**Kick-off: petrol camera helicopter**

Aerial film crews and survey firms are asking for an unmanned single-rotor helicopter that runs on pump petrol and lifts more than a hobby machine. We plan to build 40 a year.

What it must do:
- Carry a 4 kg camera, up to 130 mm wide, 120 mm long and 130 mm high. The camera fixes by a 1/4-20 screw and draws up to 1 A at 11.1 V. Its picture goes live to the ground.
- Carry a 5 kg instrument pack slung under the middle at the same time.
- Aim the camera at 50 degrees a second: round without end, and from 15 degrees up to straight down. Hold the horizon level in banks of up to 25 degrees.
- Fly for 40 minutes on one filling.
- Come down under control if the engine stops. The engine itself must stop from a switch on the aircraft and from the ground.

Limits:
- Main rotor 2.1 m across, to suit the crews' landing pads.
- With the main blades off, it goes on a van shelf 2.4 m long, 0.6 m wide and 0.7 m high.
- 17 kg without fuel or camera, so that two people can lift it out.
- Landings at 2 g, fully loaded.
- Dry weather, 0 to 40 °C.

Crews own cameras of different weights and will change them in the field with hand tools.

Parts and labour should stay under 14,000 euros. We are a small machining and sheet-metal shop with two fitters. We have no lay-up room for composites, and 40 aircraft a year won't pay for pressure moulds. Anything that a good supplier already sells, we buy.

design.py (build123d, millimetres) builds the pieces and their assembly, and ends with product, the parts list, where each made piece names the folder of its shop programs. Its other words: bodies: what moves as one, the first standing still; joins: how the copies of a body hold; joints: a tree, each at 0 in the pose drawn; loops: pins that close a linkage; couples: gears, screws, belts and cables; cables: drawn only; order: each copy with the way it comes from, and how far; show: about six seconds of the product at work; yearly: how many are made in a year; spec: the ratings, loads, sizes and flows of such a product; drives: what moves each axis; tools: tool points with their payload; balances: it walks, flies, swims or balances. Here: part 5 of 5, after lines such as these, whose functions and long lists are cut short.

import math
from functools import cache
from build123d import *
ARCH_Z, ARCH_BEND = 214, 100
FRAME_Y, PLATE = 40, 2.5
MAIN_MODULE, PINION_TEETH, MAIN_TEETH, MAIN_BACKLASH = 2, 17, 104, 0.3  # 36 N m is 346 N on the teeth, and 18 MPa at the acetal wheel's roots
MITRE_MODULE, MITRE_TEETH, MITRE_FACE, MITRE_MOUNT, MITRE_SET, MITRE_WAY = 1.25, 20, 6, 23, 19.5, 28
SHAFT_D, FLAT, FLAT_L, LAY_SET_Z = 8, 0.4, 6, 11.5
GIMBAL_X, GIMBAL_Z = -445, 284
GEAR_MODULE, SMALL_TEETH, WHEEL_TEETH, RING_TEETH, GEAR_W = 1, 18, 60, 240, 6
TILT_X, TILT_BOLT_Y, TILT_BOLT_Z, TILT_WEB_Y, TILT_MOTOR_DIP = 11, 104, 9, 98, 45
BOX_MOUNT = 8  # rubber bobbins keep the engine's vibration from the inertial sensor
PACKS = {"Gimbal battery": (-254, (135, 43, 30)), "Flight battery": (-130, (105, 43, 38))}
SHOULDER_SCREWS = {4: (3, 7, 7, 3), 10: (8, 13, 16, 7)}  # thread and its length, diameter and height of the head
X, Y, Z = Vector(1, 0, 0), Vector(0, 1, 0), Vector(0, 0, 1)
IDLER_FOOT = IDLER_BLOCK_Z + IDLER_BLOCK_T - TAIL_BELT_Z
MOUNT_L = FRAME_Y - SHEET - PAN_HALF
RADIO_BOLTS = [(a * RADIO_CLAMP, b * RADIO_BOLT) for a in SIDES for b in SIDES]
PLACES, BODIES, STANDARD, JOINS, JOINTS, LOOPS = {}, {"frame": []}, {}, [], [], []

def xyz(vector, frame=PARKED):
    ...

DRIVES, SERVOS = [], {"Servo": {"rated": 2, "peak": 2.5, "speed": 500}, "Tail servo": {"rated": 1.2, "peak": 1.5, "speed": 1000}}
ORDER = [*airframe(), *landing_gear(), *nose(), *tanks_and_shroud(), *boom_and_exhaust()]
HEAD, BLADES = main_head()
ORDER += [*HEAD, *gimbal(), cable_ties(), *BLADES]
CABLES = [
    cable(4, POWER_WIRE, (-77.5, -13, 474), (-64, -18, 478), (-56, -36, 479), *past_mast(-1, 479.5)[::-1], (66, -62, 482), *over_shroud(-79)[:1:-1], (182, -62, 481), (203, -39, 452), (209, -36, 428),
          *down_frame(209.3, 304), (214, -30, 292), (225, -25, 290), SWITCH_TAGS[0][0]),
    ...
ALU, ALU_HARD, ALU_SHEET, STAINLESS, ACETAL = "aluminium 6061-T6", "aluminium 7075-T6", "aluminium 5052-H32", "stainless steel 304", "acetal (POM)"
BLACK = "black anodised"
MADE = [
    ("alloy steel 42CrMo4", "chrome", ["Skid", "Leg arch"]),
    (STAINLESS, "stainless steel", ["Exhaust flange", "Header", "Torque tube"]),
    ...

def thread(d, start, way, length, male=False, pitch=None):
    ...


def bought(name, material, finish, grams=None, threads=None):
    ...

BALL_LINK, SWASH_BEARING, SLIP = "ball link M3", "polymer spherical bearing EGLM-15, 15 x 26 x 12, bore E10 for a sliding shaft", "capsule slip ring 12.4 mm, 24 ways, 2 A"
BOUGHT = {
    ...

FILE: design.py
    "Main blade": bought("carbon rotor blade 960 x 80, symmetric, with bushed root 18 thick for a 10 bolt, sold in balanced pairs for 1600 rpm", "carbon fibre laminate", "black paint", 400),
    "Tail blade": bought("carbon tail blade 135 x 44, symmetric, with bushed root 6 thick for a 4 bolt, sold in balanced pairs", "carbon fibre laminate", "black paint", 10),
    "Damper": bought("rotor head damper for a 10 spindle, 18 x 14.3, polyurethane 90 Shore A", "TPU", "black rubber"),
    **{f"Shoulder screw {d}x{length}": bought(f"socket shoulder screw ISO 7379, {d} x {length}, M{SHOULDER_SCREWS[d][0]}, 12.9", "steel", "blackened steel",
                                              threads=[thread(SHOULDER_SCREWS[d][0], (0, 0, -length), -Z, SHOULDER_SCREWS[d][1], True)]) for d, length in ((10, 35), (4, 16), (4, 30))},
    "Belt idler": bought("smooth belt idler 28 x 12 on ball bearings, with M5 core", ALU, "aluminium", 24, [thread(5, (0, 0, IDLER_FOOT), Z, 13.5)]),
    "Take off pulley": bought("timing pulley HTD 5M, 20 teeth, for 9 mm belt, keyed", ALU_HARD, "aluminium"),
    "Layshaft pulley": bought("timing pulley HTD 5M, 25 teeth, for 9 mm belt", ALU_HARD, "aluminium", threads=[thread(4, (10, 0, LAY_SET_Z), -X, 6)]),
    "Tail belt": bought("timing belt HTD 335-5M-9", "rubber CR", "black rubber", 12),
    "Mitre gear": bought("mitre gear, module 1.25, 20 teeth, hardened, bore 8", "steel", "blackened steel", threads=[thread(4, (0, 10, -MITRE_SET), -Y, 6)]),
    "Spindle washer": bought("hardened spacer washer 6.1 x 13.5 x 3", "steel", "blackened steel"),
    "Tail hub washer": bought("hardened washer 3.2 x 8 x 1", "steel", "blackened steel"),
    "Wide washer": bought("washer DIN 9021 M6", "steel", "zinc steel"),
    **{f"Shim {bore}": bought(f"shim washer {bore} x {d} x {t}", "steel", "steel") for bore, d, t in ((6, 8, 0.5), (8, 10.5, 1), (10, 13.5, 1))},
    "Exhaust sleeve": bought("PTFE exhaust coupler 22 and 25 x 31 x 60", "PTFE", "#a02830 plastic"),
    "Exhaust gasket": bought("exhaust gasket for the engine's port, graphite on steel", "steel", "dark grey paint", 2),
    "Silencer band": bought("woven glass-fibre exhaust tape 10 x 2, for 550 C", "glass fibre fabric", "black fabric"),
    "Box mount": bought("rubber bobbin mount 8 x 8, 40 Shore A, M3 male and female", "rubber NR", "black rubber", 2, [thread(3, (0, 0, 0), -Z, 6, True), thread(3, (0, 0, BOX_MOUNT), -Z, 3.5)]),
    **{name: {**bought(f"cable tie 3.6 x {length}", "PA6", "black plastic"), "flexible": True} for name, length in (("Loom tie", 100), ("Boom tie", 140))},
    "Hose clip": bought("spring band hose clip 31 mm, stainless", "stainless spring steel 301", "stainless steel"),
    "Tank stopper": bought("tank stopper 16 mm with feed, vent, capped filler and felt pickup", "rubber NBR", "light grey plastic", 22),
    "Tank cushion": bought("rubber edge trim for 2 mm sheet, 3 mm thick, 340 long", "rubber NBR", "black rubber"),
    "Vent filter": bought("push-in tank vent filter 6 mm, with hose nipple", "rubber NBR", "black rubber", 1),
    "Track roller": bought("flanged track roller on a ball bearing, 4 x 16 x 9, 6.4 between the flanges", ACETAL, "black plastic", 6),
    "Roller sleeve": bought("spacer sleeve 4.2 x 7 x 8.5", ALU, BLACK),
    "Yoke sleeve": bought("spacer sleeve 4.2 x 8 x 26", ALU, BLACK),
    "Tilt sleeve": bought("spacer sleeve 5.1 x 8 x 13", ALU, BLACK),
    "Rubber mount": bought("rubber bobbin mount 15 x 15, M4 male and female", "rubber NR", "black rubber", 7, [thread(4, (0, 0, 0), -Z, 6, True), thread(4, (0, 0, MOUNT_L), -Z, 6)]),
    "Slip ring": bought(SLIP, "PC", "black plastic", 8),
    "Slip ring stub": bought(SLIP, "PC", "black plastic", 2),
    "Gimbal battery": bought("lithium polymer battery 11.1 V 4.2 Ah with protection and thermistor", "PVC", "dark grey plastic", 340),
    "Flight battery": bought("lithium polymer battery 7.4 V 6 Ah with protection and thermistor", "PVC", "light grey plastic", 320),
    **{f"{pack} strap": bought(f"hook and loop strap 16 x {length}", "fabric", "black fabric", 4) for pack, length in zip(PACKS, (200, 250))},
    **{f"{pack} end strap": bought(f"hook and loop strap 16 x {length}", "fabric", "black fabric", 7) for pack, length in zip(PACKS, (400, 350))},
    "Ignition cut": bought("opto-isolated magneto kill module, 5 V 0.02 A, for 600 V, earthed when unpowered", "ABS", "black plastic", 10),
    "Home switch": bought("Hall switch module 3.3 V 0.01 A", "ABS", "black plastic", 1),
    "Camera sensor": bought("six-axis inertial sensor module for gimbals, 3.3 V 0.01 A", "ABS", "black plastic", 4),
    "Camera socket": bought("panel socket, 5 poles of 3 A, M8 x 0.75 bush", "brass C360", "steel", 6, [thread(8, (0, 0, 0), -Z, 10, True, 0.75)]),
    "Socket nut": {"bought": "ISO4035 M8x0.75"},
    "Receiver": bought("radio control receiver 2.4 GHz, 7.4 V 0.1 A", "ABS", "black plastic", 15),
    "Satellite receiver": bought("GPS receiver 5 Hz with patch aerial, 5 V 0.1 A", "ABS", "light grey plastic", 60),
    "Compass": bought("three-axis compass module on a tube saddle, 5 V 0.01 A", "ABS", "black plastic", 14),
    "Video link": bought("video and data transmitter 12 V 0.6 A with two aerials", ALU, "#1f5f9f paint", 150, [thread(3, (x, y, 0), -Z, 8) for x, y in RADIO_BOLTS]),
    "Toggle switch": bought("miniature toggle switch, two poles of 6 A 28 V DC or 3 A 250 V AC, M6 x 0.75 bush", "PBT-GF30", "steel", 6, [thread(6, (0, 0, 5), -Z, 5 + PLATE, True, 0.75)]),
    "Switch nut": {"bought": "ISO4035 M6x0.75"},
    "Hose grommet": bought("cable grommet 8 x 11 x 2.5", "rubber NBR", "black rubber"),
    "Cable bush": bought("push-in cable bush 9 x 12 x 12", "PA6", "black plastic"),
    "Light pipe": bought("light pipe 3 x 19", "PC", "clear"),
    "Battery pad": bought("self-adhesive foam pad 104 x 42 x 2", "foam", "black foam", 1),
    "Grommet": bought("slit slide-in cable grommet 8 x 12 x 2", "rubber EPDM", "black rubber"),
}
AXES = ("main rotor", "throttle", "left servo", "right servo", "front servo", "tail servo", "pan", "roll", "tilt")
FLIGHT = [(270, 20, 12, -12, -12, 12, 0, 0, 0),
          (630, 35, -12, 12, 12, -18, 0, 0, -30),
          (990, 25, -10, 10, -2, -9, 70, 0, -75),
          (1350, 25, -11, -7, 2, 18, -50, 25, -20),
          (1440, 0, 0, 0, 0, 0, 0, 0, 0)]

product = {
    "name": "Petrol camera helicopter",
    "yearly": 40,
    "pieces": {**{name: {"folder": name.lower().replace(" ", "_"), "material": material, "finish": finish} for material, finish, names in MADE for name in names}, **STANDARD, **BOUGHT},
    "bodies": BODIES,
    # Screws in metal, set screws too, are set with thread locker, and the pushrods lock in their nylon ends; neither is listed
    "joins": JOINS,
    "joints": JOINTS,
    "loops": LOOPS,
    "couples": [
        {"follows": "pinion shaft", "drive": "main rotor", "ratio": MAIN_TEETH / PINION_TEETH, "between": ["Drive pinion-1", "Main gear-1"]},
        {"follows": "crank", "drive": "pinion shaft", "ratio": 1, "between": ["Clutch-1", "Clutch liner-1"], "friction": True},
        {"follows": "layshaft", "drive": "pinion shaft", "between": ["Layshaft pulley-1", "Take off pulley-1"], "belt": "Tail belt-1"},
        {"follows": "torque tube", "drive": "layshaft", "ratio": 1, "between": ["Mitre gear-2", "Mitre gear-1"]},
        {"follows": "tail rotor", "drive": "torque tube", "ratio": 1, "between": ["Mitre gear-4", "Mitre gear-3"]},
        {"follows": "pan motor", "drive": "pan", "ratio": -WHEEL_TEETH / SMALL_TEETH, "between": ["Gimbal pinion-1", "Pan gear-1"]},
        {"follows": "tilt motor", "drive": "tilt", "ratio": -WHEEL_TEETH / SMALL_TEETH, "between": ["Gimbal pinion-2", "Tilt gear-1"]},
        {"follows": "roll motor", "drive": "roll", "ratio": -RING_TEETH / SMALL_TEETH, "between": ["Gimbal pinion-3", "Roll ring-1"]},
    ],
    # The engine drives both rotors
    "drives": [{"joint": "main rotor", "by": ["Engine-1", "Crankshaft-1"], "rated": 36, "peak": 40, "speed": 8400, "brake": False}, *DRIVES],
    "tools": [{"on": "Camera tray-1", "at": xyz((GIMBAL_X + TILT_X, 0, GIMBAL_Z - 30)), "payload_kg": 4},  # a lighter camera is made up with trim weights
              {"on": "Pack carrier-1", "at": xyz((0, 0, ARCH_Z - 60)), "payload_kg": 5}],  # slung between the legs; with camera and gimbal, 11 kg
    "balances": True,
    "cables": CABLES,
    "order": ORDER,
    "show": [{"move": dict(zip(AXES, values)), "seconds": 1.3, "steady": True} for values in FLIGHT],
    "spec": {"grams": 17000},
}
